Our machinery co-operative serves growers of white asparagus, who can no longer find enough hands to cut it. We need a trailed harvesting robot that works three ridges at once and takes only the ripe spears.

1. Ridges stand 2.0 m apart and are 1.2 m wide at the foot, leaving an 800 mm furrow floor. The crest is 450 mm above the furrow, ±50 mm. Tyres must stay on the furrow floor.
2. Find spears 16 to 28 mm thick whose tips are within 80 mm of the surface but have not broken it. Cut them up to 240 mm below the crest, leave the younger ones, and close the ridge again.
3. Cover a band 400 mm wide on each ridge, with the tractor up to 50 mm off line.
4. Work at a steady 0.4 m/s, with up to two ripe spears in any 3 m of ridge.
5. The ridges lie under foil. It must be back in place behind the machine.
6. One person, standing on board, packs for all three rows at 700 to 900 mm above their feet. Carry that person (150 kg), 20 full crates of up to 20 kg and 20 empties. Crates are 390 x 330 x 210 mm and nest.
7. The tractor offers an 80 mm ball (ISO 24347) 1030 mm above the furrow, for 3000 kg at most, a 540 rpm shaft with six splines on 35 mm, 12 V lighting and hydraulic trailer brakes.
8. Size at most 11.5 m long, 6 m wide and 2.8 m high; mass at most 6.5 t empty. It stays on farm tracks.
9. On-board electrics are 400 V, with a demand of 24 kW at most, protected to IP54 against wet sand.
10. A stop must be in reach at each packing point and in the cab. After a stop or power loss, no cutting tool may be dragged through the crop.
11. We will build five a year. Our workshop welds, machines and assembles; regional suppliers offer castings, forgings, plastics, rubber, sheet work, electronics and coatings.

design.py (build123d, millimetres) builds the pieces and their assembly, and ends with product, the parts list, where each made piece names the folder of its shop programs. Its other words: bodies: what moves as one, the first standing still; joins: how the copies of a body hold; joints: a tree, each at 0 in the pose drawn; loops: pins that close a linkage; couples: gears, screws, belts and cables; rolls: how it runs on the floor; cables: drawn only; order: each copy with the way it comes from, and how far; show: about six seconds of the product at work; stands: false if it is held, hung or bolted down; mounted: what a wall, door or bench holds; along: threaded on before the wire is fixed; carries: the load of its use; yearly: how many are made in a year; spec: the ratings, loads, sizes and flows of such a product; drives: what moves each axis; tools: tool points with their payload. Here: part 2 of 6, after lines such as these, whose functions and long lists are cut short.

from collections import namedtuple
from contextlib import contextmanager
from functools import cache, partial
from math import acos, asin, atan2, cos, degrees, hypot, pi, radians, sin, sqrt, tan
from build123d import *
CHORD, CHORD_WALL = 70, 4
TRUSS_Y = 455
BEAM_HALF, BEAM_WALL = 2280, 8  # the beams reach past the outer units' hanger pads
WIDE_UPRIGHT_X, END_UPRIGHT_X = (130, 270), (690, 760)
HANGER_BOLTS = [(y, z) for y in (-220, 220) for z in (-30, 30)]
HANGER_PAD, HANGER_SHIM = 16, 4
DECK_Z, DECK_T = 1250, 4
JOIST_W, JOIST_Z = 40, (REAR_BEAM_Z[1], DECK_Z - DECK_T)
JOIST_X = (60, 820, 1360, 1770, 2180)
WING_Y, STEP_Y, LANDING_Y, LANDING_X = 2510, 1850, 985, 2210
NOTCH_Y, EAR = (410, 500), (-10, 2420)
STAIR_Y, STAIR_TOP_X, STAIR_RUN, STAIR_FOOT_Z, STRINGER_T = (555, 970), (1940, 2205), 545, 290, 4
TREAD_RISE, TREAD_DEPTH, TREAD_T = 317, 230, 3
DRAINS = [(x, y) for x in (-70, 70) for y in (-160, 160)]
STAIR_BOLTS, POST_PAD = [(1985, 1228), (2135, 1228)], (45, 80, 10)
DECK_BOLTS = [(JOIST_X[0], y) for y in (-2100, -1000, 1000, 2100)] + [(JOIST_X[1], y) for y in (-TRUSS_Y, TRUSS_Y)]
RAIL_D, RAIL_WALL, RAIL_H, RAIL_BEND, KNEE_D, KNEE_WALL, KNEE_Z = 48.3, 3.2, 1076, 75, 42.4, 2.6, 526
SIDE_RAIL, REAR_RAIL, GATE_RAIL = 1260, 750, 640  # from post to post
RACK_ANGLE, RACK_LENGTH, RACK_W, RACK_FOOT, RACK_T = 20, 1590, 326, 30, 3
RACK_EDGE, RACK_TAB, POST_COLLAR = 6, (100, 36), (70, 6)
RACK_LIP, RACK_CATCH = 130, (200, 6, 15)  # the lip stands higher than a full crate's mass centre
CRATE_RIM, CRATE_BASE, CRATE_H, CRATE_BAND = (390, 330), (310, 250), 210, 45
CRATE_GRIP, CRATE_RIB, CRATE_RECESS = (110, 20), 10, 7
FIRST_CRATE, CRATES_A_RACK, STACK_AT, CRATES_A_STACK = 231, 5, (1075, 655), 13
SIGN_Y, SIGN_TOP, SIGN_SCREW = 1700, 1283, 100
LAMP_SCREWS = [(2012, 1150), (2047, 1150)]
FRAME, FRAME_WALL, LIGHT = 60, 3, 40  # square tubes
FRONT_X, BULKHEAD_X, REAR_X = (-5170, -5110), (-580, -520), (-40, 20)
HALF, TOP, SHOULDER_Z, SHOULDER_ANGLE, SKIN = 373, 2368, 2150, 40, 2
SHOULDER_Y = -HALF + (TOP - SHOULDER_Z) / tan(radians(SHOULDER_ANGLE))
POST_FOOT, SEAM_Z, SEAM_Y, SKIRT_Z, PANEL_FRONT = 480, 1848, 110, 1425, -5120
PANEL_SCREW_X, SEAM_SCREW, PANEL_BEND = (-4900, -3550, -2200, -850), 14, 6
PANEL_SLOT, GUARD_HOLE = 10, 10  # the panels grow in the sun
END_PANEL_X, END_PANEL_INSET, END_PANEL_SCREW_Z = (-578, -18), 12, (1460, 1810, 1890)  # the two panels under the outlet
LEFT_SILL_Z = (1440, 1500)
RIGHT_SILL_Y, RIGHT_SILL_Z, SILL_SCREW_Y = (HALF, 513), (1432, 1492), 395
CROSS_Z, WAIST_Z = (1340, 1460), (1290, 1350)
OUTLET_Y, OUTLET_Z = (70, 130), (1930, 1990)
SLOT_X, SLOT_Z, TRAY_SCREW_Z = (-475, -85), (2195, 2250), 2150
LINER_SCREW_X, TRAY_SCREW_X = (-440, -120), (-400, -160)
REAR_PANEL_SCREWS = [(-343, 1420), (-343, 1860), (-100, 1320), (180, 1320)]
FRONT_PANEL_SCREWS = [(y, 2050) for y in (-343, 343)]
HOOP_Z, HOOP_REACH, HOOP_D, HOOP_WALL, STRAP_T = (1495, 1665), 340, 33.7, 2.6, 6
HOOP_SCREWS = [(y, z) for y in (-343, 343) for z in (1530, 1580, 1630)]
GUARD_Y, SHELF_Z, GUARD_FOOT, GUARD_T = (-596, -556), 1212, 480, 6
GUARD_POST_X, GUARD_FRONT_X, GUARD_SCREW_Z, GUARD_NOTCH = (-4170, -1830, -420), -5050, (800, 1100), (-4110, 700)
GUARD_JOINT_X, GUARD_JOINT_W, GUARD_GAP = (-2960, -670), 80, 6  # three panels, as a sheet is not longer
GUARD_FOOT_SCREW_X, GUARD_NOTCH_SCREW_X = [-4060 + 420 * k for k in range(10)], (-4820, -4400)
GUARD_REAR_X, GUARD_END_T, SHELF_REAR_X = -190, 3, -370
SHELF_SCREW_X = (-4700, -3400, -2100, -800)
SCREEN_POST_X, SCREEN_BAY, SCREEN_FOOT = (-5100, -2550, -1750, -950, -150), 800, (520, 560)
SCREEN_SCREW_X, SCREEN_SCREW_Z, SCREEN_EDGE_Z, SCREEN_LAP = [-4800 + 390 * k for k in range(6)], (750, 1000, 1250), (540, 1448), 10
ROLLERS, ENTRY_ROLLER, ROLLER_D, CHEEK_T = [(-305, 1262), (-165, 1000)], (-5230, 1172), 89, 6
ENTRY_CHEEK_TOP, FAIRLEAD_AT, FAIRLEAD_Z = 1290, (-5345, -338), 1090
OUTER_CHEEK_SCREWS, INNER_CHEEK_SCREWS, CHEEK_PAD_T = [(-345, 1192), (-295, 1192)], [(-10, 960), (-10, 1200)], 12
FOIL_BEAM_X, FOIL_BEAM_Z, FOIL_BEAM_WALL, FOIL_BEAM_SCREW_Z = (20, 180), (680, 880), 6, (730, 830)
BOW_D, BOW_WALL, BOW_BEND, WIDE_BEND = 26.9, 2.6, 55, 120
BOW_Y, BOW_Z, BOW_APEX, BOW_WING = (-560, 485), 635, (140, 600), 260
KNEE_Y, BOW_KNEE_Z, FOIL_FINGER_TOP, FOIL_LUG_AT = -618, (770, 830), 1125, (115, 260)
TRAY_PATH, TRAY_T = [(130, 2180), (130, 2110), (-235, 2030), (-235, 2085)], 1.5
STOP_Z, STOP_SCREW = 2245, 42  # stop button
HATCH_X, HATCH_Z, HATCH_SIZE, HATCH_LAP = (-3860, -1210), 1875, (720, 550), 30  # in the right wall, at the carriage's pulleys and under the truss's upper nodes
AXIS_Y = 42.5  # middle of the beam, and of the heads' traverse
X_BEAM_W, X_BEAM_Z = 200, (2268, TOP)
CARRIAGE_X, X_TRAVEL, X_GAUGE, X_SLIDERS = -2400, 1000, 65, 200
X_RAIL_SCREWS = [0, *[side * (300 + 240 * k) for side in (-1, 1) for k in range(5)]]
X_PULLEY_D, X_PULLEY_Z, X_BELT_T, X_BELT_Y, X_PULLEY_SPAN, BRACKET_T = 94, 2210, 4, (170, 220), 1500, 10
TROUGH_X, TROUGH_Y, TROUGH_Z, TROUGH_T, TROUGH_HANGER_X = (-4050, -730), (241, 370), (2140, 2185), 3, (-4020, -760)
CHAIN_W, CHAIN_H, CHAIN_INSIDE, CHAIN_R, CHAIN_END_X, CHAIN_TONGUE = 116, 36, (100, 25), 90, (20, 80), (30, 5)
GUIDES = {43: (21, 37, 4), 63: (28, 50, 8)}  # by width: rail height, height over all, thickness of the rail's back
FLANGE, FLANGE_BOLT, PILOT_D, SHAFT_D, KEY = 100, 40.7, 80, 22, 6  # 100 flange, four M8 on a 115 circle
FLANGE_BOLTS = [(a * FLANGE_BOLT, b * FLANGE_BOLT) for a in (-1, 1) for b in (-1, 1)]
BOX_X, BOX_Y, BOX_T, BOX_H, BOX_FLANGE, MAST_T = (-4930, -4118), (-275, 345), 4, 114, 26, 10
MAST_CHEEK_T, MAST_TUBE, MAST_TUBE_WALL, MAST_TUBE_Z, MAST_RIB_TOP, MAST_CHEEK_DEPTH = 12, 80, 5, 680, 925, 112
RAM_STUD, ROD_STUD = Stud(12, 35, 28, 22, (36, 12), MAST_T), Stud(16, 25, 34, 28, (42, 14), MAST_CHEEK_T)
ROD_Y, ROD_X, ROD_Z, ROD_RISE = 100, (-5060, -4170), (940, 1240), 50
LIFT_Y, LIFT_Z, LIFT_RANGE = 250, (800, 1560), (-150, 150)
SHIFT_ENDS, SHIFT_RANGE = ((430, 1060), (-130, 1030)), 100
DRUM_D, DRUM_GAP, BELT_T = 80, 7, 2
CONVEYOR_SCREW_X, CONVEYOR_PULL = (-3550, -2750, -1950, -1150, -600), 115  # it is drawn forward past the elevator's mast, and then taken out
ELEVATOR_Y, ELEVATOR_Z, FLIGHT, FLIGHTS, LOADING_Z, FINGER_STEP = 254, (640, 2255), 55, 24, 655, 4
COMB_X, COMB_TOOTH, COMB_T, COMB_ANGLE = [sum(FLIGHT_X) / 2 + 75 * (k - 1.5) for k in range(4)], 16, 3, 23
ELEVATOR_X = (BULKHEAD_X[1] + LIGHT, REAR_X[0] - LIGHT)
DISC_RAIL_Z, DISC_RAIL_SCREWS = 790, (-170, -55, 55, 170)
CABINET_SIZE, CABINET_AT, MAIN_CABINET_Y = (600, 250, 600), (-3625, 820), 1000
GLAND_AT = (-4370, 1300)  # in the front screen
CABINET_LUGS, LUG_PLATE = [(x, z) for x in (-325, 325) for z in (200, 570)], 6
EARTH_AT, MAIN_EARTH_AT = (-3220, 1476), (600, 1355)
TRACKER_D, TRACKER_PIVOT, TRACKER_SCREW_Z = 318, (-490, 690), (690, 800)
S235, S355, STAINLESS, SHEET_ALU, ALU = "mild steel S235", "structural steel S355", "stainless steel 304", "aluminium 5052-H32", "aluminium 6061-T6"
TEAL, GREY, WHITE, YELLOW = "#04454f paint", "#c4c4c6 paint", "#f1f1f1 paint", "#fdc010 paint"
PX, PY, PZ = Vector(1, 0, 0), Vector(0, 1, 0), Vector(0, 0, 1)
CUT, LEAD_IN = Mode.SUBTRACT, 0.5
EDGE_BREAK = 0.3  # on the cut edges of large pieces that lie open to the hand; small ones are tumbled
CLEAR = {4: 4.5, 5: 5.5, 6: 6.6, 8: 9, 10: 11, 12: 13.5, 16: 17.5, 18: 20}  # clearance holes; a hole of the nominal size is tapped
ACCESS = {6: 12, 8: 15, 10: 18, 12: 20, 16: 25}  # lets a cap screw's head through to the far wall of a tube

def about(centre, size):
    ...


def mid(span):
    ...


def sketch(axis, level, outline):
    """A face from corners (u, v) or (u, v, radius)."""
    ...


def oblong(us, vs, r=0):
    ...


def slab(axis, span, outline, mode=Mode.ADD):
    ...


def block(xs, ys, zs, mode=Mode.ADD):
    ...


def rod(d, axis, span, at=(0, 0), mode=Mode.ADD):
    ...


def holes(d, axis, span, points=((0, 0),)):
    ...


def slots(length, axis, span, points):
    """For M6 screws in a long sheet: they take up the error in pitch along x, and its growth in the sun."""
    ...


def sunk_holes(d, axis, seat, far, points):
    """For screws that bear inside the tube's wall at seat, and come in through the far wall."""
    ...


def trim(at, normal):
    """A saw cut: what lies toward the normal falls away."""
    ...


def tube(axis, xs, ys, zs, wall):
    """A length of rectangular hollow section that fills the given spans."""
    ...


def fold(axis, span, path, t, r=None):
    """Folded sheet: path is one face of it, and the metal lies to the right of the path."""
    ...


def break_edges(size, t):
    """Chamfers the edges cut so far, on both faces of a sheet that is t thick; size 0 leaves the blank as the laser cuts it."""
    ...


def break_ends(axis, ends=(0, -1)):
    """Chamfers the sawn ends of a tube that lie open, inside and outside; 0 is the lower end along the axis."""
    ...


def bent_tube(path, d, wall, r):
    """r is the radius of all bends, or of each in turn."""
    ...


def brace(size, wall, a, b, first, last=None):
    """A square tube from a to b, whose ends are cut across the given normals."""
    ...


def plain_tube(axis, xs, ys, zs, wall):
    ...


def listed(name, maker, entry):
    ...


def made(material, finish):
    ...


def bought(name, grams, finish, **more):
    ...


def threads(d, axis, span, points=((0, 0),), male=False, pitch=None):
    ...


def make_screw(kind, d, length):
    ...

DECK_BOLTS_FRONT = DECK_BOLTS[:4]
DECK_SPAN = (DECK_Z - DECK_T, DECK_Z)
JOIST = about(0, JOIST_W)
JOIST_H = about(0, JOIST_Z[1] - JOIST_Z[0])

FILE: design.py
TOP_TREAD_X = mid(STAIR_TOP_X)


def mirrored(half):
    """A whole outline from its half at +y."""
    return [*half, *[(p[0], -p[1], *p[2:]) for p in half[::-1]]]


@made(S235, GREY)
def make_front_deck_plate(edge_break=EDGE_BREAK):
    front, notch_end, rear = JOIST_X[0] - JOIST_W / 2, END_UPRIGHT_X[1] + 15, JOIST_X[2]
    with BuildPart() as part:
        slab("z", DECK_SPAN, mirrored([(front, NOTCH_Y[0]), (notch_end, NOTCH_Y[0], 8), (notch_end, NOTCH_Y[1], 8), (front, NOTCH_Y[1]), (front, EAR[1]), (*EAR, 10), (EAR[0], WING_Y, 10), (rear, WING_Y)]))
        break_edges(edge_break, DECK_T)
        holes(ACCESS[8], "z", DECK_SPAN, DECK_BOLTS)
    return part.part


@made(S235, GREY)
def make_rear_deck_plate(edge_break=EDGE_BREAK):
    front, step = JOIST_X[2], JOIST_X[3] + JOIST_W / 2
    with BuildPart() as part:
        slab("z", DECK_SPAN, mirrored([(front, STEP_Y), (step, STEP_Y, 5), (step, LANDING_Y, 5), (LANDING_X, LANDING_Y, 10)]))
        break_edges(edge_break, DECK_T)
    return part.part


def joist(ys, bolts=()):
    with BuildPart() as part:
        tube("y", JOIST, ys, JOIST_H, FRAME_WALL)
        if bolts:
            sunk_holes(8, "z", *JOIST_H, bolts)
    return part.part


@made(S235, GREY)
def make_wing_joist():
    return joist((NOTCH_Y[1], WING_Y), [(0, y) for _, y in DECK_BOLTS_FRONT if y > 0])


@made(S235, GREY)
def make_centre_joist():
    return joist((-NOTCH_Y[0], NOTCH_Y[0]))


@made(S235, GREY)
def make_long_joist():
    return joist((-WING_Y, WING_Y), [(0, -TRUSS_Y), (0, TRUSS_Y)])


@made(S235, GREY)
def make_rear_joist():
    with BuildPart() as part:
        add(joist((-STEP_Y, STEP_Y)))
        holes(6, "x", about(JOIST_W / 2, 10), [(side * SIGN_Y + dy, 0) for side in (-1, 1) for dy in (-SIGN_SCREW, SIGN_SCREW)])
    return part.part


@made(S235, GREY)
def make_landing_joist():
    return joist((-STAIR_Y[0], STAIR_Y[0]))


@made(S235, GREY)
def make_stair_head():
    return joist((STAIR_Y[0] + STRINGER_T + 2, STAIR_Y[1] - STRINGER_T))


@made(S235, GREY)
def make_long_deck_tie():
    return joist((0, JOIST_X[1] - JOIST_X[0] - JOIST_W))


@made(S235, GREY)
def make_middle_deck_tie():
    return joist((0, JOIST_X[2] - JOIST_X[1] - JOIST_W))


@made(S235, GREY)
def make_short_deck_tie():
    return joist((0, JOIST_X[3] - JOIST_X[2] - JOIST_W))


def stair_tie(side):
    start = JOIST_X[3] + JOIST_W / 2
    with BuildPart() as part:
        add(joist((0, JOIST_X[4] - JOIST_X[3] - JOIST_W)))
        sunk_holes(10, "x", *JOIST[::side], [(x - start, z - mid(JOIST_Z)) for x, z in STAIR_BOLTS])
    return part.part


@made(S235, GREY)
def make_left_stair_tie():
    return stair_tie(-1)


@made(S235, GREY)
def make_right_stair_tie():
    return stair_tie(1)


@made(S235, GREY)
def make_post_pad():  # under the deck, it ties a rail's post to the joist beside it
    with BuildPart() as part:
        slab("z", (-POST_PAD[2], 0), [(0, -POST_PAD[1] / 2), (POST_PAD[0], -POST_PAD[1] / 2, 8), (POST_PAD[0], POST_PAD[1] / 2, 8), (0, POST_PAD[1] / 2)])
    return part.part


@made(S235, GREY)
def make_joist_cap():
    with BuildPart() as part:
        slab("y", about(0, 3), oblong(about(0, JOIST_W - 3), about(0, JOIST_Z[1] - JOIST_Z[0] - 3), 3))
    return part.part


@made(S235, YELLOW)
def make_post_collar():
    with BuildPart() as part:
        rod(POST_COLLAR[0], "z", (0, POST_COLLAR[1]))
        holes(RAIL_D + 0.7, "z", (0, POST_COLLAR[1]))
    return part.part


RACK_BED = Pos(0, 0, RACK_FOOT) * Rot(RACK_ANGLE, 0, 0)
CRATE_NECK = (CRATE_RIM[0] - 24, CRATE_RIM[1] - 24)


def on_rack(s, height=0):
    """(y, z) of a point s up the slope and that high over the bed."""
    return tuple((RACK_BED * Pos(0, s, height)).position)[1:]


def crate_side(k, height):
    """How far up the slope the lower side of crate k stands, at that height over the bed."""
    return FIRST_CRATE + k * CRATE_RIM[1] - CRATE_BASE[1] / 2 - height * (CRATE_NECK[1] - CRATE_BASE[1]) / 2 / (CRATE_H - CRATE_BAND)


@made(S235, GREY)
def make_rack_side(edge_break=EDGE_BREAK):  # a tab beside each crate keeps it on the bed
    (length, height), end, stop = RACK_TAB, RACK_LENGTH + 8, crate_side(0, RACK_LIP)  # its low end stays the bed's lip
    tab = [(-length / 2 - 30, RACK_EDGE), (-length / 2, height), (length / 2, height), (length / 2 + 30, RACK_EDGE)]
    tabs = [(*on_rack(FIRST_CRATE + k * CRATE_RIM[1] + s, h), 10) for k in range(CRATES_A_RACK) for s, h in tab]
    with BuildPart() as part:
        slab("x", about(0, RACK_T), [(-20, 0), (end, 0), (end, on_rack(end / cos(radians(RACK_ANGLE)), RACK_EDGE)[1], 5), *tabs[::-1], (*on_rack(stop, RACK_EDGE), 5), (*on_rack(stop, RACK_LIP), 5)])
        break_edges(edge_break, RACK_T)
    return part.part


@made(S235, GREY)
def make_rack_bed(edge_break=EDGE_BREAK):  # its lip stops the lowest crate
    stop = crate_side(0, RACK_LIP)
    with BuildPart() as part:
        fold("x", about(0, RACK_W), [on_rack(stop, RACK_LIP), on_rack(stop), on_rack(RACK_LENGTH / cos(radians(RACK_ANGLE))), (RACK_LENGTH, 0)], RACK_T)
        break_edges(edge_break, RACK_T)
    return part.part


@made(S235, GREY)
def make_rack_catch():  # holds the top crate for filling, until the packer lifts its lower edge over
    length, t, height = RACK_CATCH
    with BuildPart() as part:
        slab("x", about(0, length), [(-t, 0), (0, 0), (0, height, 2), (-t, height, 2)])
    return part.part


@bought("nesting asparagus crate 390 x 330 x 210", 1200, "#00939f plastic", material="HDPE")
def make_crate():
    neck, wall = CRATE_H - CRATE_BAND, 3
    ring = lambda size, z, less=0, r=25: sketch("z", z, oblong(about(0, size[0] - 2 * less), about(0, size[1] - 2 * less), r - less))
    with BuildPart() as part:
        loft([ring(CRATE_BASE, 0), ring(CRATE_NECK, neck)], ruled=True)
        extrude(ring(CRATE_RIM, neck), amount=CRATE_BAND, dir=PZ)
        loft([ring(CRATE_BASE, wall, wall), ring(CRATE_NECK, neck + wall, wall), ring(CRATE_NECK, CRATE_H, -1)], ruled=True, mode=CUT)
        zs, (length, width) = (neck + 6, CRATE_H - 10), CRATE_RIM
        for side in (-1, 1):  # the rim is hollow between its ribs, and each end has a hand grip
            block(about(0, length - 70), about(side * width / 2, 2 * CRATE_RECESS), zs, CUT)
            for ys in ((35 - width / 2, -CRATE_GRIP[0] / 2 - CRATE_RIB), (CRATE_GRIP[0] / 2 + CRATE_RIB, width / 2 - 35)):
                block(about(side * length / 2, 2 * CRATE_RECESS), ys, zs, CUT)
            slab("x", about(side * length / 2, 40), oblong(about(0, CRATE_GRIP[0]), about(mid(zs), CRATE_GRIP[1]), 8), CUT)
    return part.part


def rail_path(span):
    return [(0, 0, 0), (0, 0, RAIL_H), (span, 0, RAIL_H), (span, 0, 0)]


def knee_rail(span):
    with BuildPart() as part:
        rod(KNEE_D, "x", (12, span - 12))
        holes(KNEE_D - 2 * KNEE_WALL, "x", (0, span))
        holes(RAIL_D, "z", about(0, RAIL_D), [(0, 0), (span, 0)])  # coped to the posts
    return part.part


@made(S235, YELLOW)
def make_side_handrail():
    return bent_tube(rail_path(SIDE_RAIL), RAIL_D, RAIL_WALL, RAIL_BEND)


@made(S235, YELLOW)
def make_rear_handrail():
    return bent_tube(rail_path(REAR_RAIL), RAIL_D, RAIL_WALL, RAIL_BEND)


@made(S235, YELLOW)
def make_landing_handrail():
    return bent_tube(rail_path(GATE_RAIL), RAIL_D, RAIL_WALL, RAIL_BEND)


@made(S235, YELLOW)
def make_side_knee_rail():
    return knee_rail(SIDE_RAIL)


@made(S235, YELLOW)
def make_rear_knee_rail():
    return knee_rail(REAR_RAIL)


@made(S235, YELLOW)
def make_landing_knee_rail():
    return knee_rail(GATE_RAIL)


@made(S235, YELLOW)
def make_stringer(edge_break=EDGE_BREAK):
    (front, rear), top, span = STAIR_TOP_X, DECK_Z - DECK_T, about(0, STRINGER_T)
    with BuildPart() as part:
        slab("y", span, [(front, top), (rear, top), (rear + STAIR_RUN, STAIR_FOOT_Z - 30, 4), (front + STAIR_RUN, STAIR_FOOT_Z - 30, 4)])
        break_edges(edge_break, STRINGER_T)
        holes(CLEAR[6], "y", span, LAMP_SCREWS)
        holes(CLEAR[10], "y", span, STAIR_BOLTS)
    return part.part


@made(S235, YELLOW)
def make_tread(edge_break=EDGE_BREAK):
    (front, rear), width = about(0, TREAD_DEPTH), STAIR_Y[1] - STAIR_Y[0] - 2 * STRINGER_T
    with BuildPart() as part:
        fold("y", about(0, width), [(front + 16, -28), (front, 0), (rear, 0), (rear, -28)], TREAD_T)
        break_edges(edge_break, TREAD_T)
        holes(11, "z", (-TREAD_T, 0), DRAINS)
    return part.part


@bought("reflective warning board 282 x 423, DIN 11030", 700, "#e0201c paint", material=SHEET_ALU)
def make_warning_board():
    with BuildPart() as part:
        slab("x", (0, 2), oblong(about(0, 282), (SIGN_TOP - 423, SIGN_TOP), 10))
        holes(CLEAR[6], "x", (0, 2), [(y, mid(JOIST_Z)) for y in (-SIGN_SCREW, SIGN_SCREW)])
    return part.part


LAMP_HOLES = [(x - 2015, z - 1150) for x, z in LAMP_SCREWS]
REAR_LAMP = "LED rear lamp 12 V 6 W, stop, tail and indicator"


@bought(REAR_LAMP, 450, "#c4c4c6 plastic", material="ABS", threads=threads(6, "y", (0, 16), LAMP_HOLES))
def make_rear_lamp():
    with BuildPart() as part:
        slab("x", (-50, 42), oblong((0, 195), about(0, 125), 8))
        slab("y", (195, 198), oblong(about(0, 30), about(0, 70), 8))  # side marker
        holes(6, "y", (0, 16), LAMP_HOLES)
    return part.part


@bought(REAR_LAMP, 150, "#e0201c plastic", material="PC")
def make_lamp_lens():
    with BuildPart() as part:
        slab("x", (42, 70), oblong((2, 193), about(0, 121), 8))
        fillet(part.faces().sort_by(Axis.X)[-1].edges(), 6)
    return part.part


# ======== Row frame: S355 hollow sections, MIG welded ========

PORTAL = about(0, FRAME)  # the front and the bulkhead portal share their pieces
LEFT_Y, RIGHT_Y, INNER_Y, HEAD_TUBE_Z = (-HALF, FRAME - HALF), (HALF - FRAME, HALF), (FRAME - HALF, HALF - FRAME), (TOP - FRAME, TOP)
BAY_X, OUTLET_X = (FRONT_X[1], BULKHEAD_X[0]), (BULKHEAD_X[1], REAR_X[0])
SLOPE = Vector(0, cos(radians(SHOULDER_ANGLE)), sin(radians(SHOULDER_ANGLE)))
RAFTER = (Vector(0, mid(LEFT_Y), SHOULDER_Z - FRAME / 2 * tan(radians(90 - SHOULDER_ANGLE) / 2)),
          Vector(0, SHOULDER_Y + FRAME / 2 * tan(radians(SHOULDER_ANGLE) / 2), mid(HEAD_TUBE_Z)))
FRONT_SCREWS = FRONT_PANEL_SCREWS + HOOP_SCREWS
X_BEAM_Y = about(AXIS_Y, X_BEAM_W)
DOOR_SCREW_Y, ROOF_SCREW_Y = SEAM_Y - 16, SEAM_Y + 14
SCREEN_Y = (RIGHT_SILL_Y[1] - LIGHT, RIGHT_SILL_Y[1])
GUARD_RAIL_Z = (SHELF_Z - LIGHT, SHELF_Z)
SCREEN_BAYS = [x + SCREEN_BAY / 2 for x in SCREEN_POST_X[1:-1]]
SCREEN_EDGE_X = [*SCREEN_SCREW_X, *[x + side * SCREEN_BAY / 5 for x in SCREEN_BAYS for side in (-1, 1)]]
END_PANEL_SCREWS = [(x, z) for z in END_PANEL_SCREW_Z for x in (BULKHEAD_X[1] - END_PANEL_INSET, REAR_X[0] + END_PANEL_INSET)]


def face(level, reach=8):
    """The span of a hole through one wall of a tube."""
    return about(level, 2 * reach)


def on_tube(points, ys):
    return [p for p in points if ys[0] < p[0] < ys[1]]


@made(S355, TEAL)
def make_left_post():
    with BuildPart() as part:
        tube("z", PORTAL, LEFT_Y, (POST_FOOT, SHOULDER_Z + 10), FRAME_WALL)
        break_ends(Axis.Z, [0])
        trim(RAFTER[0], PZ + SLOPE)
        holes(6, "x", face(PORTAL[0]), on_tube(FRONT_SCREWS, LEFT_Y))
        holes(6, "y", face(-HALF), [(PORTAL[1] - END_PANEL_INSET, z) for z in END_PANEL_SCREW_Z])
    return part.part


@made(S355, TEAL)
def make_rafter():
    return brace(FRAME, FRAME_WALL, *RAFTER, PZ + SLOPE, SLOPE + PY)


@made(S355, TEAL)
def make_portal_head():
    with BuildPart() as part:
        tube("y", PORTAL, (SHOULDER_Y - 10, HALF - PANEL_BEND), HEAD_TUBE_Z, FRAME_WALL)
        break_ends(Axis.Y, [-1])
        trim(RAFTER[1], -SLOPE - PY)
    return part.part


@made(S355, TEAL)
def make_right_post():
    with BuildPart() as part:
        tube("z", PORTAL, RIGHT_Y, (CROSS_Z[0], HEAD_TUBE_Z[0]), FRAME_WALL)
        break_ends(Axis.Z, [0])
        holes(6, "x", face(PORTAL[0]), on_tube(FRONT_SCREWS, RIGHT_Y))
    return part.part


@made(S355, TEAL)
def make_cross_tube():
    with BuildPart() as part:
        tube("y", PORTAL, INNER_Y, about(0, CROSS_Z[1] - CROSS_Z[0]), CHORD_WALL)
        holes(CLEAR[16], "x", face(PORTAL[0]), HANGER_BOLTS)  # room for the hanger bolts' tips
    return part.part


@made(S355, TEAL)
def make_hanger_pad():
    with BuildPart() as part:
        slab("x", (-HANGER_PAD, 0), oblong(about(0, 520), about(0, 104), 8))
        holes(16, "x", (-HANGER_PAD, 0), HANGER_BOLTS)
    return part.part


@made(S235, "zinc steel")
def make_hanger_shim():  # its thickness is chosen at fitting, to take up the weldments' error in length
    with BuildPart() as part:
        slab("x", (-HANGER_SHIM, 0), oblong(about(0, 520), about(0, 104), 8))
        holes(CLEAR[16], "x", (-HANGER_SHIM, 0), HANGER_BOLTS)
    return part.part


X_RAIL_POINTS = [(CARRIAGE_X + x, AXIS_Y + side * X_GAUGE) for side in (-1, 1) for x in X_RAIL_SCREWS]


@made(S355, TEAL)
def make_carriage_beam():
    with BuildPart() as part:
        tube("x", BAY_X, X_BEAM_Y, X_BEAM_Z, BEAM_WALL)
        holes(8, "z", face(X_BEAM_Z[0], 10), X_RAIL_POINTS)
        holes(6, "z", face(TOP, 10), [(x, y) for x in PANEL_SCREW_X for y in (DOOR_SCREW_Y, ROOF_SCREW_Y)])
    return part.part


@made(S355, TEAL)
def make_seam_rail():
    with BuildPart() as part:
        tube("x", BAY_X, LEFT_Y, about(SEAM_Z, FRAME), FRAME_WALL)
        holes(6, "y", face(-HALF), [(x, SEAM_Z + dz) for x in PANEL_SCREW_X for dz in (-SEAM_SCREW, SEAM_SCREW)])
    return part.part


@made(S355, TEAL)
def make_left_sill():
    with BuildPart() as part:
        tube("x", BAY_X, LEFT_Y, LEFT_SILL_Z, FRAME_WALL)
        holes(6, "y", face(-HALF), [(x, mid(LEFT_SILL_Z)) for x in PANEL_SCREW_X])
    return part.part


@made(S235, TEAL)
def make_finger_strip():  # narrows the gap between the hood and the shelf, behind which the heads pass, and shuts it at the front end
    front, rear, foot = BAY_X[0] + 2, BAY_X[1] - 2, SKIRT_Z - 27
    with BuildPart() as part:
        slab("y", (5 - HALF, 8 - HALF), [(front, SHELF_Z), (front + 200, SHELF_Z, 5), (front + 200, foot, 5), (rear, foot), (rear, LEFT_SILL_Z[0]), (front, LEFT_SILL_Z[0])])
    return part.part


@made(S355, TEAL)
def make_right_sill():
    with BuildPart() as part:
        tube("x", (FRONT_X[0], mid(REAR_X)), RIGHT_SILL_Y, RIGHT_SILL_Z, FRAME_WALL)
        break_ends(Axis.X)
        holes(6, "z", face(RIGHT_SILL_Z[1]), [(x, SILL_SCREW_Y) for x in (*PANEL_SCREW_X, mid(OUTLET_X))])
        holes(6, "y", face(RIGHT_SILL_Y[1]), [(x, SCREEN_EDGE_Z[1]) for x in SCREEN_EDGE_X] + [EARTH_AT])
    return part.part


@made(S355, TEAL)
def make_outlet_rail():
    with BuildPart() as part:
        tube("x", OUTLET_X, PORTAL, PORTAL, FRAME_WALL)
        holes(6, "y", face(PORTAL[1]), [(x, -10) for x in LINER_SCREW_X])
    return part.part


def rear_spot(ys, zs):
    return 0, mid(ys), mid(zs)


FOIL_BEAM_SCREWS = [(y, z) for y in (mid(LEFT_Y), mid(RIGHT_Y)) for z in FOIL_BEAM_SCREW_Z]


@made(S355, TEAL)
def make_rear_left_post():
    with BuildPart() as part:
        tube("z", REAR_X, LEFT_Y, (FOIL_BEAM_Z[0], OUTLET_Z[1]), FRAME_WALL)
        break_ends(Axis.Z, [0])
        trim(rear_spot(LEFT_Y, OUTLET_Z), PY + PZ)
        holes(6, "x", face(REAR_X[0]), on_tube(REAR_PANEL_SCREWS, LEFT_Y))
        holes(6, "y", face(-HALF), INNER_CHEEK_SCREWS + END_PANEL_SCREWS[1::2])
        sunk_holes(6, "x", *REAR_X[::-1], on_tube(FOIL_BEAM_SCREWS, LEFT_Y))
    return part.part


@made(S355, TEAL)
def make_outlet_sill():
    with BuildPart() as part:
        tube("y", REAR_X, (-HALF, OUTLET_Y[1]), OUTLET_Z, FRAME_WALL)
        trim(rear_spot(LEFT_Y, OUTLET_Z), -PY - PZ)
        trim(rear_spot(OUTLET_Y, OUTLET_Z), PY + PZ)
    return part.part


STOP_SCREWS = [(0, -STOP_SCREW), (0, STOP_SCREW)]
OUTLET_STOP_SCREWS = [(mid(OUTLET_Y), STOP_Z + z) for _, z in STOP_SCREWS]


@made(S355, TEAL)
def make_outlet_post():
    with BuildPart() as part:
        tube("z", REAR_X, OUTLET_Y, (OUTLET_Z[0], TOP), FRAME_WALL)
        trim(rear_spot(OUTLET_Y, OUTLET_Z), -PY - PZ)
        trim(rear_spot(OUTLET_Y, HEAD_TUBE_Z), PY + PZ)
        holes(5, "x", face(REAR_X[1]), OUTLET_STOP_SCREWS)
    return part.part


@made(S355, TEAL)
def make_rear_head():
    with BuildPart() as part:
        tube("y", REAR_X, (OUTLET_Y[0], HALF), HEAD_TUBE_Z, FRAME_WALL)
        trim(rear_spot(OUTLET_Y, HEAD_TUBE_Z), -PY - PZ)
        trim(rear_spot(RIGHT_Y, HEAD_TUBE_Z), PY - PZ)
    return part.part


@made(S355, TEAL)
def make_rear_right_post():
    with BuildPart() as part:
        tube("z", REAR_X, RIGHT_Y, (FOIL_BEAM_Z[0], TOP), FRAME_WALL)
        break_ends(Axis.Z, [0])
        trim(rear_spot(RIGHT_Y, HEAD_TUBE_Z), PZ - PY)
        sunk_holes(6, "x", *REAR_X[::-1], on_tube(FOIL_BEAM_SCREWS, RIGHT_Y))
    return part.part


@made(S355, TEAL)
def make_rear_waist():
    with BuildPart() as part:
        tube("y", REAR_X, INNER_Y, WAIST_Z, FRAME_WALL)
        holes(6, "x", face(REAR_X[0]), on_tube(REAR_PANEL_SCREWS, INNER_Y))
    return part.part


@made(S355, TEAL)
def make_guard_rail():
    with BuildPart() as part:
        tube("x", (FRONT_X[0], SHELF_REAR_X + 100), GUARD_Y, GUARD_RAIL_Z, FRAME_WALL)
        break_ends(Axis.X)
        holes(6, "z", face(SHELF_Z), [(x, mid(GUARD_Y)) for x in SHELF_SCREW_X])
        holes(6, "y", face(GUARD_Y[0]), OUTER_CHEEK_SCREWS)
    return part.part


@made(S355, TEAL)
def make_guard_stay():
    return plain_tube("y", about(0, LIGHT), (GUARD_Y[1], -HALF), about(0, LIGHT), FRAME_WALL)


@made(S355, TEAL)
def make_guard_post():
    with BuildPart() as part:
        tube("z", about(0, LIGHT), GUARD_Y, (GUARD_FOOT + LIGHT, GUARD_RAIL_Z[0]), FRAME_WALL)
        break_ends(Axis.Z, [0])
        holes(6, "y", face(GUARD_Y[0]), [(0, z) for z in GUARD_SCREW_Z])
    return part.part


GUARD_JOINT_SCREWS = [(side * GUARD_JOINT_W / 4, z) for side in (-1, 1) for z in GUARD_SCREW_Z]
GUARD_FOOT_SCREWS = [(x, GUARD_FOOT + LIGHT / 2) for x in GUARD_FOOT_SCREW_X]
GUARD_NOTCH_SCREWS = [(x, GUARD_NOTCH[1] + LIGHT / 2) for x in GUARD_NOTCH_SCREW_X]


@made(S355, TEAL)
def make_guard_joint_post():  # two panels meet on it
    with BuildPart() as part:
        tube("z", about(0, GUARD_JOINT_W), GUARD_Y, (GUARD_FOOT + LIGHT, GUARD_RAIL_Z[0]), FRAME_WALL)
        holes(6, "y", face(GUARD_Y[0]), GUARD_JOINT_SCREWS)
    return part.part


@made(S355, TEAL)
def make_guard_foot_rail():
    with BuildPart() as part:
        tube("x", (GUARD_POST_X[0] - 25, GUARD_REAR_X), GUARD_Y, (GUARD_FOOT, GUARD_FOOT + LIGHT), FRAME_WALL)
        break_ends(Axis.X, [0])
        holes(6, "y", face(GUARD_Y[0]), GUARD_FOOT_SCREWS)
    return part.part


@made(S355, TEAL)
def make_guard_notch_rail():
    with BuildPart() as part:
        tube("x", (GUARD_FRONT_X + LIGHT / 2, GUARD_POST_X[0] - LIGHT / 2), GUARD_Y, (GUARD_NOTCH[1], GUARD_NOTCH[1] + LIGHT), FRAME_WALL)
        holes(6, "y", face(GUARD_Y[0]), GUARD_NOTCH_SCREWS)
    return part.part


@made(S235, TEAL)
def make_guard_end(edge_break=EDGE_BREAK):
    with BuildPart() as part:
        slab("x", (GUARD_REAR_X, GUARD_REAR_X + GUARD_END_T), [(GUARD_Y[0] - GUARD_T, GUARD_FOOT - 10, 5), (-500, GUARD_FOOT - 10, 20), (-400, 640, 20), (-400, 860, 5), (GUARD_Y[0] - GUARD_T, 860, 5)])
        break_edges(edge_break, GUARD_END_T)
    return part.part


LIFTER_PATH = [(0, 0, 560), (-105, 0, 560), (-105, 0, 310), (610, 0, 310), (610, 0, 580), (610, 150, 580)]
LIFTER_BENDS = (BOW_BEND, BOW_BEND, BOW_BEND, WIDE_BEND)
BOW_PATH = [(0, BOW_Y[0], BOW_KNEE_Z[0]), (0, BOW_Y[0], BOW_Z), (0, -BOW_WING, BOW_APEX[1]), (BOW_APEX[0], 0, BOW_APEX[1]), (0, BOW_WING, BOW_APEX[1]),
            (0, BOW_Y[1], BOW_Z), (0, BOW_Y[1], mid(BOW_KNEE_Z)), (0, HALF, mid(BOW_KNEE_Z))]
BOW_BENDS = (BOW_BEND, WIDE_BEND, WIDE_BEND, WIDE_BEND, BOW_BEND, BOW_BEND)
SKID_Y, SKID_Z = GUARD_Y[0] + BOW_D / 2 + 1, GUARD_FOOT - BOW_D / 2
SKID_PATH = [(GUARD_NOTCH[0], SKID_Y, SKID_Z), (GUARD_REAR_X - 15, SKID_Y, SKID_Z), (GUARD_REAR_X - 15, SKID_Y + 110, SKID_Z)]


@made(STAINLESS, "stainless steel")
def make_foil_lifter():  # turns a sagging edge of the foil up and away from the probes; welded to the frame with 309L wire
    return bent_tube(LIFTER_PATH, BOW_D, BOW_WALL, LIFTER_BENDS)


@made(STAINLESS, "stainless steel")
def make_lifter_shoe():
    with BuildPart() as part:
        slab("x", (0, 4), [(-15, 290, 10), (100, 310, 10), (100, 380, 10), (-15, 430, 10)])
    return part.part


@made(STAINLESS, "stainless steel")
def make_foil_bow():  # spans the ridge, 135 over its crest; the foil is drawn under its swept middle, which spreads it to both flanks
    return bent_tube(BOW_PATH, BOW_D, BOW_WALL, BOW_BENDS)


@made(S355, TEAL)
def make_bow_knee():
    return plain_tube("y", REAR_X, (KNEE_Y, -HALF), BOW_KNEE_Z, FRAME_WALL)

@made(S235, GREY)
def make_foil_finger():  # keeps the foil inside the bow's left end
    with BuildPart() as part:
        slab("y", (KNEE_Y, KNEE_Y + CHEEK_T), [(REAR_X[0], BOW_KNEE_Z[1]), (REAR_X[1], BOW_KNEE_Z[1]), (REAR_X[1], FOIL_FINGER_TOP, 10), (REAR_X[0], FOIL_FINGER_TOP, 10)])
    return part.part


@made(S235, GREY)
def make_guard_skid():  # keeps the guard's lower edge off the foil
    return bent_tube(SKID_PATH, BOW_D, BOW_WALL, BOW_BEND)


@bought("rubber plug for 26.9 tube", 6, "grey rubber", material="rubber NR")
def make_tube_plug():
    with BuildPart() as part:
        rod(BOW_D - 2 * BOW_WALL + 0.8, "z", (-10, 0))  # squeezed by the tube
        rod(BOW_D, "z", (0, 3))
    return part.part


@made(S355, TEAL)
def make_screen_post():
    with BuildPart() as part:
        tube("z", about(0, LIGHT), SCREEN_Y, (SCREEN_FOOT[1], RIGHT_SILL_Z[0]), FRAME_WALL)
        holes(6, "y", face(SCREEN_Y[1]), [(side * SCREEN_LAP, z) for side in (-1, 1) for z in SCREEN_SCREW_Z])
    return part.part


SCREEN_X = (SCREEN_POST_X[0] - 40, SCREEN_POST_X[-1] + 40)
CONVEYOR_SCREWS = [(x, mid(SCREEN_Y)) for x in CONVEYOR_SCREW_X]


@made(S355, TEAL)
def make_screen_foot_rail():  # also carries the conveyor
    with BuildPart() as part:
        tube("x", SCREEN_X, SCREEN_Y, SCREEN_FOOT, FRAME_WALL)
        break_ends(Axis.X)
        holes(6, "z", face(SCREEN_FOOT[1]), CONVEYOR_SCREWS)
        holes(6, "y", face(SCREEN_Y[1]), [(x, SCREEN_EDGE_Z[0]) for x in SCREEN_EDGE_X])
    return part.part


BEARER_X = [CABINET_AT[0] + x for x, _ in CABINET_LUGS[::2]]
BEARER_SCREW_Z = [CABINET_AT[1] + z for _, z in CABINET_LUGS[:2]]


@made(S355, TEAL)
def make_cabinet_bearer():  # two of them stand among the screen's posts; the cabinet hangs on them, outside the screen
    with BuildPart() as part:
        tube("z", about(0, LIGHT), SCREEN_Y, (SCREEN_FOOT[1], RIGHT_SILL_Z[0]), CHORD_WALL)
        holes(8, "y", face(SCREEN_Y[1]), [(0, z) for z in BEARER_SCREW_Z])
        holes(6, "y", face(SCREEN_Y[1]), [(0, SCREEN_SCREW_Z[0])])
    return part.part


MAST_X = (BOX_X[1], BOX_X[1] + MAST_T)


@made(S355, TEAL)
def make_lift_bridge():  # the two lift actuators hang from it
    low, high = LEFT_SILL_Z[0] + 5, LIFT_Z[1] + 35
    with BuildPart() as part:
        slab("x", MAST_X, [(INNER_Y[0], low), (HALF, low), (HALF, RIGHT_SILL_Z[1] - 5), (LIFT_Y + 30, high, 20), (-LIFT_Y - 30, high, 20), (INNER_Y[0], LEFT_SILL_Z[1] - 5)])
        holes(CLEAR[12], "x", MAST_X, [(-LIFT_Y, LIFT_Z[1]), (LIFT_Y, LIFT_Z[1])])
    return part.part


@made(S355, TEAL)
def make_shift_lug():
    y, z = SHIFT_ENDS[0]
    with BuildPart() as part:
        slab("x", MAST_X, [(y - 25, z - 25, 20), (y + 25, z - 25, 20), (RIGHT_SILL_Y[1] - 12, RIGHT_SILL_Z[0]), (HALF + 12, RIGHT_SILL_Z[0])])
        holes(CLEAR[12], "x", MAST_X, [(y, z)])
    return part.part


@made(S355, TEAL)
def make_rod_anchor(edge_break=EDGE_BREAK):  # it wraps the cross tube's rear and lower wall
    low, span = ROD_Z[0] + ROD_RISE - 30, about(0, MAST_CHEEK_T)
    with BuildPart() as part:
        slab("y", span, [(FRONT_X[1], CROSS_Z[1] - 10), (FRONT_X[1], CROSS_Z[0]), (FRONT_X[0] + 8, CROSS_Z[0]), (FRONT_X[1], low + 40, 20), (ROD_X[0] - 20, low, 15),
                         (ROD_X[0] + 30, low, 20), (ROD_X[0] + 45, CROSS_Z[0], 40), (ROD_X[0], CROSS_Z[1] - 10, 15)])
        break_edges(edge_break, MAST_CHEEK_T)
        holes(CLEAR[ROD_STUD.d], "y", span, [(ROD_X[0], z + ROD_RISE) for z in ROD_Z])
    return part.part


CARRIAGE_TOP = X_BEAM_Z[0] - GUIDES[63][1]
BRACKET_Y = (X_BEAM_Y[1], X_BEAM_Y[1] + BRACKET_T)


@made(S355, TEAL)
def make_motor_bracket():
    with BuildPart() as part:
        slab("y", BRACKET_Y, oblong(about(0, 130), (-65, TOP - 25 - X_PULLEY_Z), 10))
        holes(PILOT_D + 0.3, "y", BRACKET_Y)
        holes(CLEAR[8], "y", BRACKET_Y, FLANGE_BOLTS)
    return part.part


@made(S355, TEAL)
def make_idler_bracket():  # its slot tensions the belt
    with BuildPart() as part:
        slab("y", BRACKET_Y, oblong(about(0, 130), (-35, TOP - 25 - X_PULLEY_Z), 10))
        slab("y", BRACKET_Y, oblong(about(0, 40), about(0, CLEAR[12]), CLEAR[12] / 2), CUT)
    return part.part


CHAIN_FLOOR = TROUGH_Z[0] + TROUGH_T
CHAIN_SCREWS = [(CHAIN_END_X[0] - CHAIN_TONGUE[0] / 2, mid(TROUGH_Y) + side * 40) for side in (-1, 1)]
TROUGH_SCREWS = [(CARRIAGE_X + x, y) for x, y in CHAIN_SCREWS]


@made(S235, TEAL)
def make_chain_trough():  # carries the energy chain and its cables above the heads
    (left, right), top = TROUGH_Y, TROUGH_Z[1]
    with BuildPart() as part:
        fold("x", TROUGH_X, [(left + TROUGH_T, top), (left + TROUGH_T, CHAIN_FLOOR), (right - TROUGH_T, CHAIN_FLOOR), (right - TROUGH_T, top)], TROUGH_T, TROUGH_T + 1)
        for side in (-1, 1):  # the pulleys come off through these
            block(about(CARRIAGE_X + side * X_PULLEY_SPAN, 140), face(left), (X_PULLEY_Z - X_PULLEY_D / 2 - 5, top), CUT)
        holes(5, "z", (TROUGH_Z[0], CHAIN_FLOOR), TROUGH_SCREWS)
    return part.part


@made(S355, TEAL)
def make_trough_hanger():
    (left, right), floor, top = TROUGH_Y, TROUGH_Z[0], TOP - 25
    with BuildPart() as part:
        slab("x", about(0, 8), [(X_BEAM_Y[1], X_BEAM_Z[0] + 15), (left - 50, floor - 35, 20), (right, floor - 20, 8), (right, floor), (left, floor), (left, top - 60, 20), (X_BEAM_Y[1], top)])
    return part.part


@made(S355, GREY)
def make_entry_cheek():  # two of them carry the roller that leads the foil onto the shelf, and stand 70 over its crown
    x, z = ENTRY_ROLLER
    with BuildPart() as part:
        slab("y", (0, CHEEK_T), [(FRONT_X[0], z - 30), (FRONT_X[0], ENTRY_CHEEK_TOP, 12), (x - 50, ENTRY_CHEEK_TOP, 30), (x - 50, z - 30, 12)])
        holes(CLEAR[8], "y", (0, CHEEK_T), [ENTRY_ROLLER])
    return part.part


@made(S355, GREY)
def make_fairlead_bracket():  # two of them carry an upright roller, which takes the foil's pull toward the ridge
    x, y = FAIRLEAD_AT
    with BuildPart() as part:
        slab("z", (0, CHEEK_T), [(FRONT_X[0], LEFT_Y[0] + 5), (FRONT_X[0], LEFT_Y[1] - 5), (x - 20, y + 20, 15), (x - 20, y - 20, 15)])
        holes(CLEAR[8], "z", (0, CHEEK_T), [FAIRLEAD_AT])
    return part.part


def elevator_mast(inner, outer, ys):
    with BuildPart() as part:
        tube("z", sorted((inner, outer)), ys, (ELEVATOR_Z[0] - 40, TOP - 20), FRAME_WALL)
        break_ends(Axis.Z)
        sunk_holes(8, "x", inner, outer, [(ELEVATOR_Y, z) for z in ELEVATOR_Z])
    return part.part


@made(S355, TEAL)
def make_front_elevator_mast():
    return elevator_mast(ELEVATOR_X[0], BULKHEAD_X[1], about(ELEVATOR_Y - 8, LIGHT))


@made(S355, TEAL)
def make_rear_elevator_mast():
    return elevator_mast(ELEVATOR_X[1], REAR_X[0], (RIGHT_Y[0] - 2 * LIGHT, RIGHT_Y[0]))


DISC_RAIL_POINTS, TRACKER_SCREWS = [(0, DISC_RAIL_Z + z) for z in DISC_RAIL_SCREWS], [(mid(BULKHEAD_X), z) for z in TRACKER_SCREW_Z]


@made(S355, TEAL)
def make_disc_post():
    with BuildPart() as part:
        tube("z", BULKHEAD_X, PORTAL, (DISC_RAIL_Z + DISC_RAIL_SCREWS[0] - 25, CROSS_Z[0]), BEAM_WALL)
        break_ends(Axis.Z, [0])
        sunk_holes(8, "x", *BULKHEAD_X, DISC_RAIL_POINTS)
        holes(8, "y", face(PORTAL[0], 10), TRACKER_SCREWS)
    return part.part


# ======== Hood, outlet, shelf and guards ========

LEFT_SKIN = (-HALF - SKIN, -HALF)
ROOF_SKIN = (TOP, TOP + SKIN)


@made(SHEET_ALU, WHITE)
def make_hood_door(edge_break=EDGE_BREAK):
    lift = 6  # the shoulder stands just clear of the rafters
    with BuildPart() as part:
        fold("x", (PANEL_FRONT, BULKHEAD_X[0]), [(SEAM_Y - 3, TOP), (SHOULDER_Y - lift / 2, TOP), (-HALF, SHOULDER_Z + lift / 2), (-HALF, SEAM_Z + 3)], SKIN, PANEL_BEND)
        break_edges(edge_break, SKIN)
        slots(PANEL_SLOT, "z", ROOF_SKIN, [(x, DOOR_SCREW_Y) for x in PANEL_SCREW_X])
        slots(PANEL_SLOT, "y", LEFT_SKIN, [(x, SEAM_Z + SEAM_SCREW) for x in PANEL_SCREW_X])
    return part.part


SIDE_PANEL_SCREWS = [(x, z) for x in PANEL_SCREW_X for z in (SEAM_Z - SEAM_SCREW, mid(LEFT_SILL_Z))]


@made(SHEET_ALU, WHITE)
def make_side_panel(edge_break=EDGE_BREAK):
    with BuildPart() as part:
        slab("y", LEFT_SKIN, oblong((PANEL_FRONT, BULKHEAD_X[0]), (SKIRT_Z, SEAM_Z - 3), 2))
        break_edges(edge_break, SKIN)
        slots(PANEL_SLOT, "y", LEFT_SKIN, SIDE_PANEL_SCREWS)
    return part.part


def end_panel(zs, edge_break):
    with BuildPart() as part:
        slab("y", LEFT_SKIN, oblong(END_PANEL_X, zs, 2))
        break_edges(edge_break, SKIN)
        holes(CLEAR[6], "y", LEFT_SKIN, [(x, z) for x, z in END_PANEL_SCREWS if zs[0] < z < zs[1]])
    return part.part


@made(SHEET_ALU, WHITE)
def make_end_panel(edge_break=EDGE_BREAK):
    return end_panel((SKIRT_Z, SEAM_Z - 3), edge_break)


@made(SHEET_ALU, WHITE)
def make_end_strip(edge_break=EDGE_BREAK):
    return end_panel((SEAM_Z + 3, OUTLET_Z[0]), edge_break)


RIGHT_SKIN, CLINCH_HOLE = (HALF, HALF + SKIN), 8.7
HATCH_HOLES = [(a * (HATCH_SIZE[0] - HATCH_LAP) / 2, b * (HATCH_SIZE[1] - HATCH_LAP) / 2) for a in (-1, 1) for b in (-1, 1)]
HATCH_SCREWS = [(x + u, HATCH_Z + v) for x in HATCH_X for u, v in HATCH_HOLES]


@made(SHEET_ALU, WHITE)
def make_hatch(edge_break=EDGE_BREAK):  # it comes straight out above the truss's low chord and between its braces
    with BuildPart() as part:
        slab("y", (0, SKIN), oblong(about(0, HATCH_SIZE[0]), about(0, HATCH_SIZE[1]), 10))
        break_edges(edge_break, SKIN)
        holes(CLEAR[6], "y", (0, SKIN), HATCH_HOLES)
    return part.part


def make_clinch_nut():
    with BuildPart() as part:
        rod(11, "z", (0, 4))
        rod(CLINCH_HOLE, "z", (-0.9, 0))
        holes(6, "z", (-0.9, 4))
    return part.part


listed("Clinch nut", make_clinch_nut, {"bought": "CLINCH M6"})


@made(SHEET_ALU, WHITE)
def make_hood_roof(edge_break=EDGE_BREAK):
    foot = RIGHT_SILL_Z[1]
    with BuildPart() as part:
        fold("x", (PANEL_FRONT, REAR_X[0] - 1), [(SILL_SCREW_Y + 14, foot), (HALF, foot), (HALF, TOP), (SEAM_Y + 3, TOP)], SKIN, PANEL_BEND)
        block((BULKHEAD_X[0], REAR_X[1]), (0, OUTLET_Y[1]), ROOF_SKIN, CUT)
        for x in HATCH_X:
            slab("y", RIGHT_SKIN, oblong(about(x, HATCH_SIZE[0] - 2 * HATCH_LAP), about(HATCH_Z, HATCH_SIZE[1] - 2 * HATCH_LAP), 20), CUT)
        break_edges(edge_break, SKIN)
        holes(CLINCH_HOLE, "y", RIGHT_SKIN, HATCH_SCREWS)
        slots(PANEL_SLOT, "z", ROOF_SKIN, [(x, ROOF_SCREW_Y) for x in PANEL_SCREW_X])
        slots(PANEL_SLOT, "z", (foot, foot + SKIN), [(x, SILL_SCREW_Y) for x in (*PANEL_SCREW_X, mid(OUTLET_X))])
    return part.part


FRONT_SKIN = (FRONT_X[0] - SKIN, FRONT_X[0])
INLET, INLET_D = (220, 1540), 100  # the row's cables and hoses enter here


@made(SHEET_ALU, WHITE)
def make_front_panel(edge_break=EDGE_BREAK):
    y, top, foot = HALF - 8, TOP - 30, LEFT_SILL_Z[0]
    with BuildPart() as part:
        slab("x", FRONT_SKIN, [(-y, foot, 5), (y, foot, 5), (y, top, 5), (SHOULDER_Y + 10, top, 5), (-y, SHOULDER_Z - 25, 5)])
        block(FRONT_SKIN, about(0, 550), (foot, CROSS_Z[1] + 2), CUT)  # for the hanger pad
        break_edges(edge_break, SKIN)
        holes(CLEAR[6], "x", FRONT_SKIN, FRONT_SCREWS)
        holes(INLET_D, "x", FRONT_SKIN, [INLET])
    return part.part


REAR_SKIN = (REAR_X[0] - SKIN, REAR_X[0])
LEAD_HOLE, STOP_LEAD = 13, (OUTLET_Y[1] + 17, STOP_Z)


@made(SHEET_ALU, WHITE)
def make_rear_panel(edge_break=EDGE_BREAK):
    left, right, low = -HALF + 15, RIGHT_Y[0] - 2 * LIGHT - 2, WAIST_Z[0] + 12
    with BuildPart() as part:
        slab("x", REAR_SKIN, [(left, low, 3), (right, low, 3), (right, TOP - 45, 3), (OUTLET_Y[1] + 3, TOP - 45, 3), (OUTLET_Y[1] + 3, OUTLET_Z[0] - 3, 3), (left, OUTLET_Z[0] - 3, 3)])
        break_edges(edge_break, SKIN)
        holes(CLEAR[6], "x", REAR_SKIN, REAR_PANEL_SCREWS)
        holes(LEAD_HOLE, "x", REAR_SKIN, [STOP_LEAD])
    return part.part


LINER_X, FLOOR_Z = (OUTLET_X[0] + SKIN + 6, OUTLET_X[1] - 6), OUTLET_Z[1] - 8
BACK_WALL = (OUTLET_Y[1], OUTLET_Y[1] + SKIN)
LINER_SCREW_Z = (mid(OUTLET_Z) - 10, mid(HEAD_TUBE_Z) - 10)
TRAY_X = (SLOT_X[0] - 5, SLOT_X[1] - 1)


@made(SHEET_ALU, WHITE)
def make_outlet_liner(edge_break=EDGE_BREAK):  # floor and back wall of the outlet; the spears come through its slot
    with BuildPart() as part:
        fold("x", LINER_X, [(INNER_Y[0], OUTLET_Z[0] + 5), (INNER_Y[0], FLOOR_Z), (OUTLET_Y[1], FLOOR_Z), (OUTLET_Y[1], TOP - 22)], SKIN)
        slab("y", BACK_WALL, oblong(SLOT_X, SLOT_Z, 4), CUT)
        break_edges(edge_break, SKIN)
        holes(CLEAR[6], "y", face(INNER_Y[0]), [(x, LINER_SCREW_Z[0]) for x in LINER_SCREW_X])
        holes(CLEAR[6], "y", BACK_WALL, [(x, LINER_SCREW_Z[1]) for x in LINER_SCREW_X] + [(x, TRAY_SCREW_Z) for x in TRAY_SCREW_X])
    return part.part


@made(SHEET_ALU, WHITE)
def make_outlet_cheek(edge_break=EDGE_BREAK):
    left, right, top = INNER_Y[0], BACK_WALL[1], HEAD_TUBE_Z[0] - 1
    knee = RAFTER[0].Z - 5
    with BuildPart() as part:
        slab("x", (LINER_X[0] - SKIN, LINER_X[0]), [(left, FLOOR_Z - 8), (right, FLOOR_Z - 8), (right, top), (left + (top - knee) / tan(radians(SHOULDER_ANGLE)), top), (left, knee)])
        break_edges(edge_break, SKIN)
    return part.part


@made(STAINLESS, "#d4d4d8 stainless steel")
def make_spear_tray(edge_break=EDGE_BREAK):  # its upright lip stops a rolling spear
    with BuildPart() as part:
        fold("x", TRAY_X, TRAY_PATH, TRAY_T)
        break_edges(edge_break, TRAY_T)
        holes(CLEAR[6], "y", face(OUTLET_Y[1]), [(x, TRAY_SCREW_Z) for x in TRAY_SCREW_X])
    return part.part


@made(STAINLESS, "#d4d4d8 stainless steel")
def make_tray_end(edge_break=EDGE_BREAK):
    with BuildPart() as part:
        slab("x", (0, TRAY_T), [(y, z, 2) for y, z in TRAY_PATH])
        break_edges(edge_break, TRAY_T)
    return part.part


@made(STAINLESS, "stainless steel")
def make_spear_comb():  # the elevator's flights pass through its teeth, and the spear rolls down them and out of the slot
    wall, tip, knee, span = BACK_WALL[1], ELEVATOR_Y - DRUM_D / 2 - BELT_T - 4, SLOT_Z[0] + 3, (SLOT_X[0] + 10, SLOT_X[1] - 10)
    edges = [span[0], *[x for tooth in COMB_X for x in about(tooth, COMB_TOOTH)], span[1]]
    with BuildPart() as part:
        fold("x", span, [(wall, TRAY_SCREW_Z - 14), (wall, knee), (tip, knee + (tip - wall) * tan(radians(COMB_ANGLE)))], COMB_T)
        for gap in zip(edges[::2], edges[1::2]):
            with Locations(Pos(0, wall, knee) * Rot(COMB_ANGLE, 0, 0) * Pos(mid(gap), 14, 0)):
                Box(gap[1] - gap[0], tip - wall, 4 * COMB_T, align=(Align.CENTER, Align.MIN, Align.CENTER), mode=CUT)
        holes(CLEAR[6], "y", face(wall), [(x, TRAY_SCREW_Z) for x in TRAY_SCREW_X])
    return part.part


@made(SHEET_ALU, GREY)
def make_foil_shelf(edge_break=EDGE_BREAK):  # the lifted foil slides along it
    edge = GUARD_Y[0] - GUARD_T - 1
    with BuildPart() as part:
        fold("x", (FRONT_X[0] + 2, SHELF_REAR_X), [(-HALF - 3, SKIRT_Z - 22), (-HALF - 50, SHELF_Z), (edge, SHELF_Z), (edge, SHELF_Z - 26)], SKIN, PANEL_BEND)
        block((FRONT_X[0] - 20, -4950), (-HALF - 60, 0), (SHELF_Z - 10, SKIRT_Z), CUT)
        break_edges(edge_break, SKIN)
        slots(PANEL_SLOT, "z", face(SHELF_Z), [(x, mid(GUARD_Y)) for x in SHELF_SCREW_X])
    return part.part


GUARD_SKIN = (GUARD_Y[0] - GUARD_T, GUARD_Y[0])
GUARD_SCREWS = ([(x, z) for x in (GUARD_FRONT_X, *GUARD_POST_X) for z in GUARD_SCREW_Z]
                + [(x + u, z) for x in GUARD_JOINT_X for u, z in GUARD_JOINT_SCREWS] + GUARD_FOOT_SCREWS + GUARD_NOTCH_SCREWS)
GUARD_Z, GUARD_SEAMS = (GUARD_FOOT - 10, SHELF_Z - 6), [about(x, GUARD_GAP) for x in GUARD_JOINT_X]
CHEEK_KNEE = [(SHELF_REAR_X, 1105), (-270, 1105), (GUARD_REAR_X, 865)]


def guard(outline):
    """A polycarbonate panel: screwed to the posts and the lower rails, with its top edge caught behind the shelf's lip."""
    xs = [corner[0] for corner in outline]
    with BuildPart() as part:
        slab("y", GUARD_SKIN, outline)
        holes(GUARD_HOLE, "y", GUARD_SKIN, on_tube(GUARD_SCREWS, (min(xs), max(xs))))
    return part.part


@made("PC", "#04606c clear")
def make_side_guard():
    front, rear, (foot, top), (notch_x, notch_z) = GUARD_FRONT_X - 20, GUARD_SEAMS[0][0], GUARD_Z, GUARD_NOTCH
    return guard([(front, top, 5), (front, notch_z + 60, 5), (front + 60, notch_z, 5), (notch_x, notch_z, 10), (notch_x, foot, 5), (rear, foot, 5), (rear, top, 5)])


@made("PC", "#04606c clear")
def make_middle_guard():
    return guard(oblong((GUARD_SEAMS[0][1], GUARD_SEAMS[1][0]), GUARD_Z, 5))


@made("PC", "#04606c clear")
def make_rear_guard():
    front, (foot, top) = GUARD_SEAMS[1][1], GUARD_Z
    return guard([(front, top, 5), (front, foot, 5), (GUARD_REAR_X - 2, foot, 5), *[(x - 2, z - 2, 5) for x, z in CHEEK_KNEE[::-1]], (SHELF_REAR_X - 2, top, 5)])


@bought("panel screw M6 x 14 with a captive 18 mm washer", 7, "zinc steel", threads=threads(6, "z", (0, -12), male=True))
def make_panel_screw():
    with BuildPart() as part:
        with Locations((0, 0, 2)):
            add(make_screw("Button screw", 6, 14))
        rod(18, "z", (0, 2))
    return part.part


SCREEN_SKIN, SCREEN_Z = (SCREEN_Y[1], SCREEN_Y[1] + SKIN), (SCREEN_EDGE_Z[0] - 14, SCREEN_EDGE_Z[1] + 14)
FRONT_SCREEN_SLOTS = ([(x, z) for x in (SCREEN_POST_X[0] + SCREEN_LAP, SCREEN_POST_X[1] - SCREEN_LAP) for z in SCREEN_SCREW_Z]
                      + [(x, z) for x in SCREEN_SCREW_X for z in SCREEN_EDGE_Z])
FRONT_SCREEN_HOLES = [(x, SCREEN_SCREW_Z[0]) for x in BEARER_X]
SCREEN_HOLES = [(side * x, z) for side in (-1, 1) for x, zs in ((SCREEN_BAY / 2 - SCREEN_LAP, SCREEN_SCREW_Z), (SCREEN_BAY / 5, SCREEN_EDGE_Z)) for z in zs]
SCREEN_SCREWS = FRONT_SCREEN_SLOTS + FRONT_SCREEN_HOLES + [(x + u, z) for x in SCREEN_BAYS for u, z in SCREEN_HOLES]


@made(SHEET_ALU, TEAL)
def make_front_screen(edge_break=EDGE_BREAK):  # screwed down all round; the cabinet's cables pass through it
    with BuildPart() as part:
        slab("y", SCREEN_SKIN, oblong((SCREEN_POST_X[0] - LIGHT / 2, SCREEN_POST_X[1] - 1), SCREEN_Z, 5))
        break_edges(edge_break, SKIN)
        holes(CLEAR[6], "y", SCREEN_SKIN, FRONT_SCREEN_HOLES)  # they place its middle on the cabinet's bearers
        slots(PANEL_SLOT, "y", SCREEN_SKIN, FRONT_SCREEN_SLOTS)
        holes(CLEAR[8], "y", SCREEN_SKIN, [(x, z) for x in BEARER_X for z in BEARER_SCREW_Z])
        holes(INLET_D, "y", SCREEN_SKIN, [GLAND_AT])
    return part.part


@made(SHEET_ALU, TEAL)
def make_right_screen(edge_break=EDGE_BREAK):  # screwed down all round; three of them come off for work on the heads
    with BuildPart() as part:
        slab("y", SCREEN_SKIN, oblong(about(0, SCREEN_BAY - 2), SCREEN_Z, 5))
        break_edges(edge_break, SKIN)
        holes(CLEAR[6], "y", SCREEN_SKIN, SCREEN_HOLES)
    return part.part


# ======== Foil guides ========

HOOP_PATH = [(0, mid(LEFT_Y), 0), (-HOOP_REACH, mid(LEFT_Y), 0), (-HOOP_REACH, mid(RIGHT_Y), 0), (0, mid(RIGHT_Y), 0)]
HOOP_BEND = 80
OUTER_CHEEK_Y, INNER_CHEEK_Y = (GUARD_Y[0] - CHEEK_T, GUARD_Y[0]), (-HALF - CHEEK_T, -HALF)
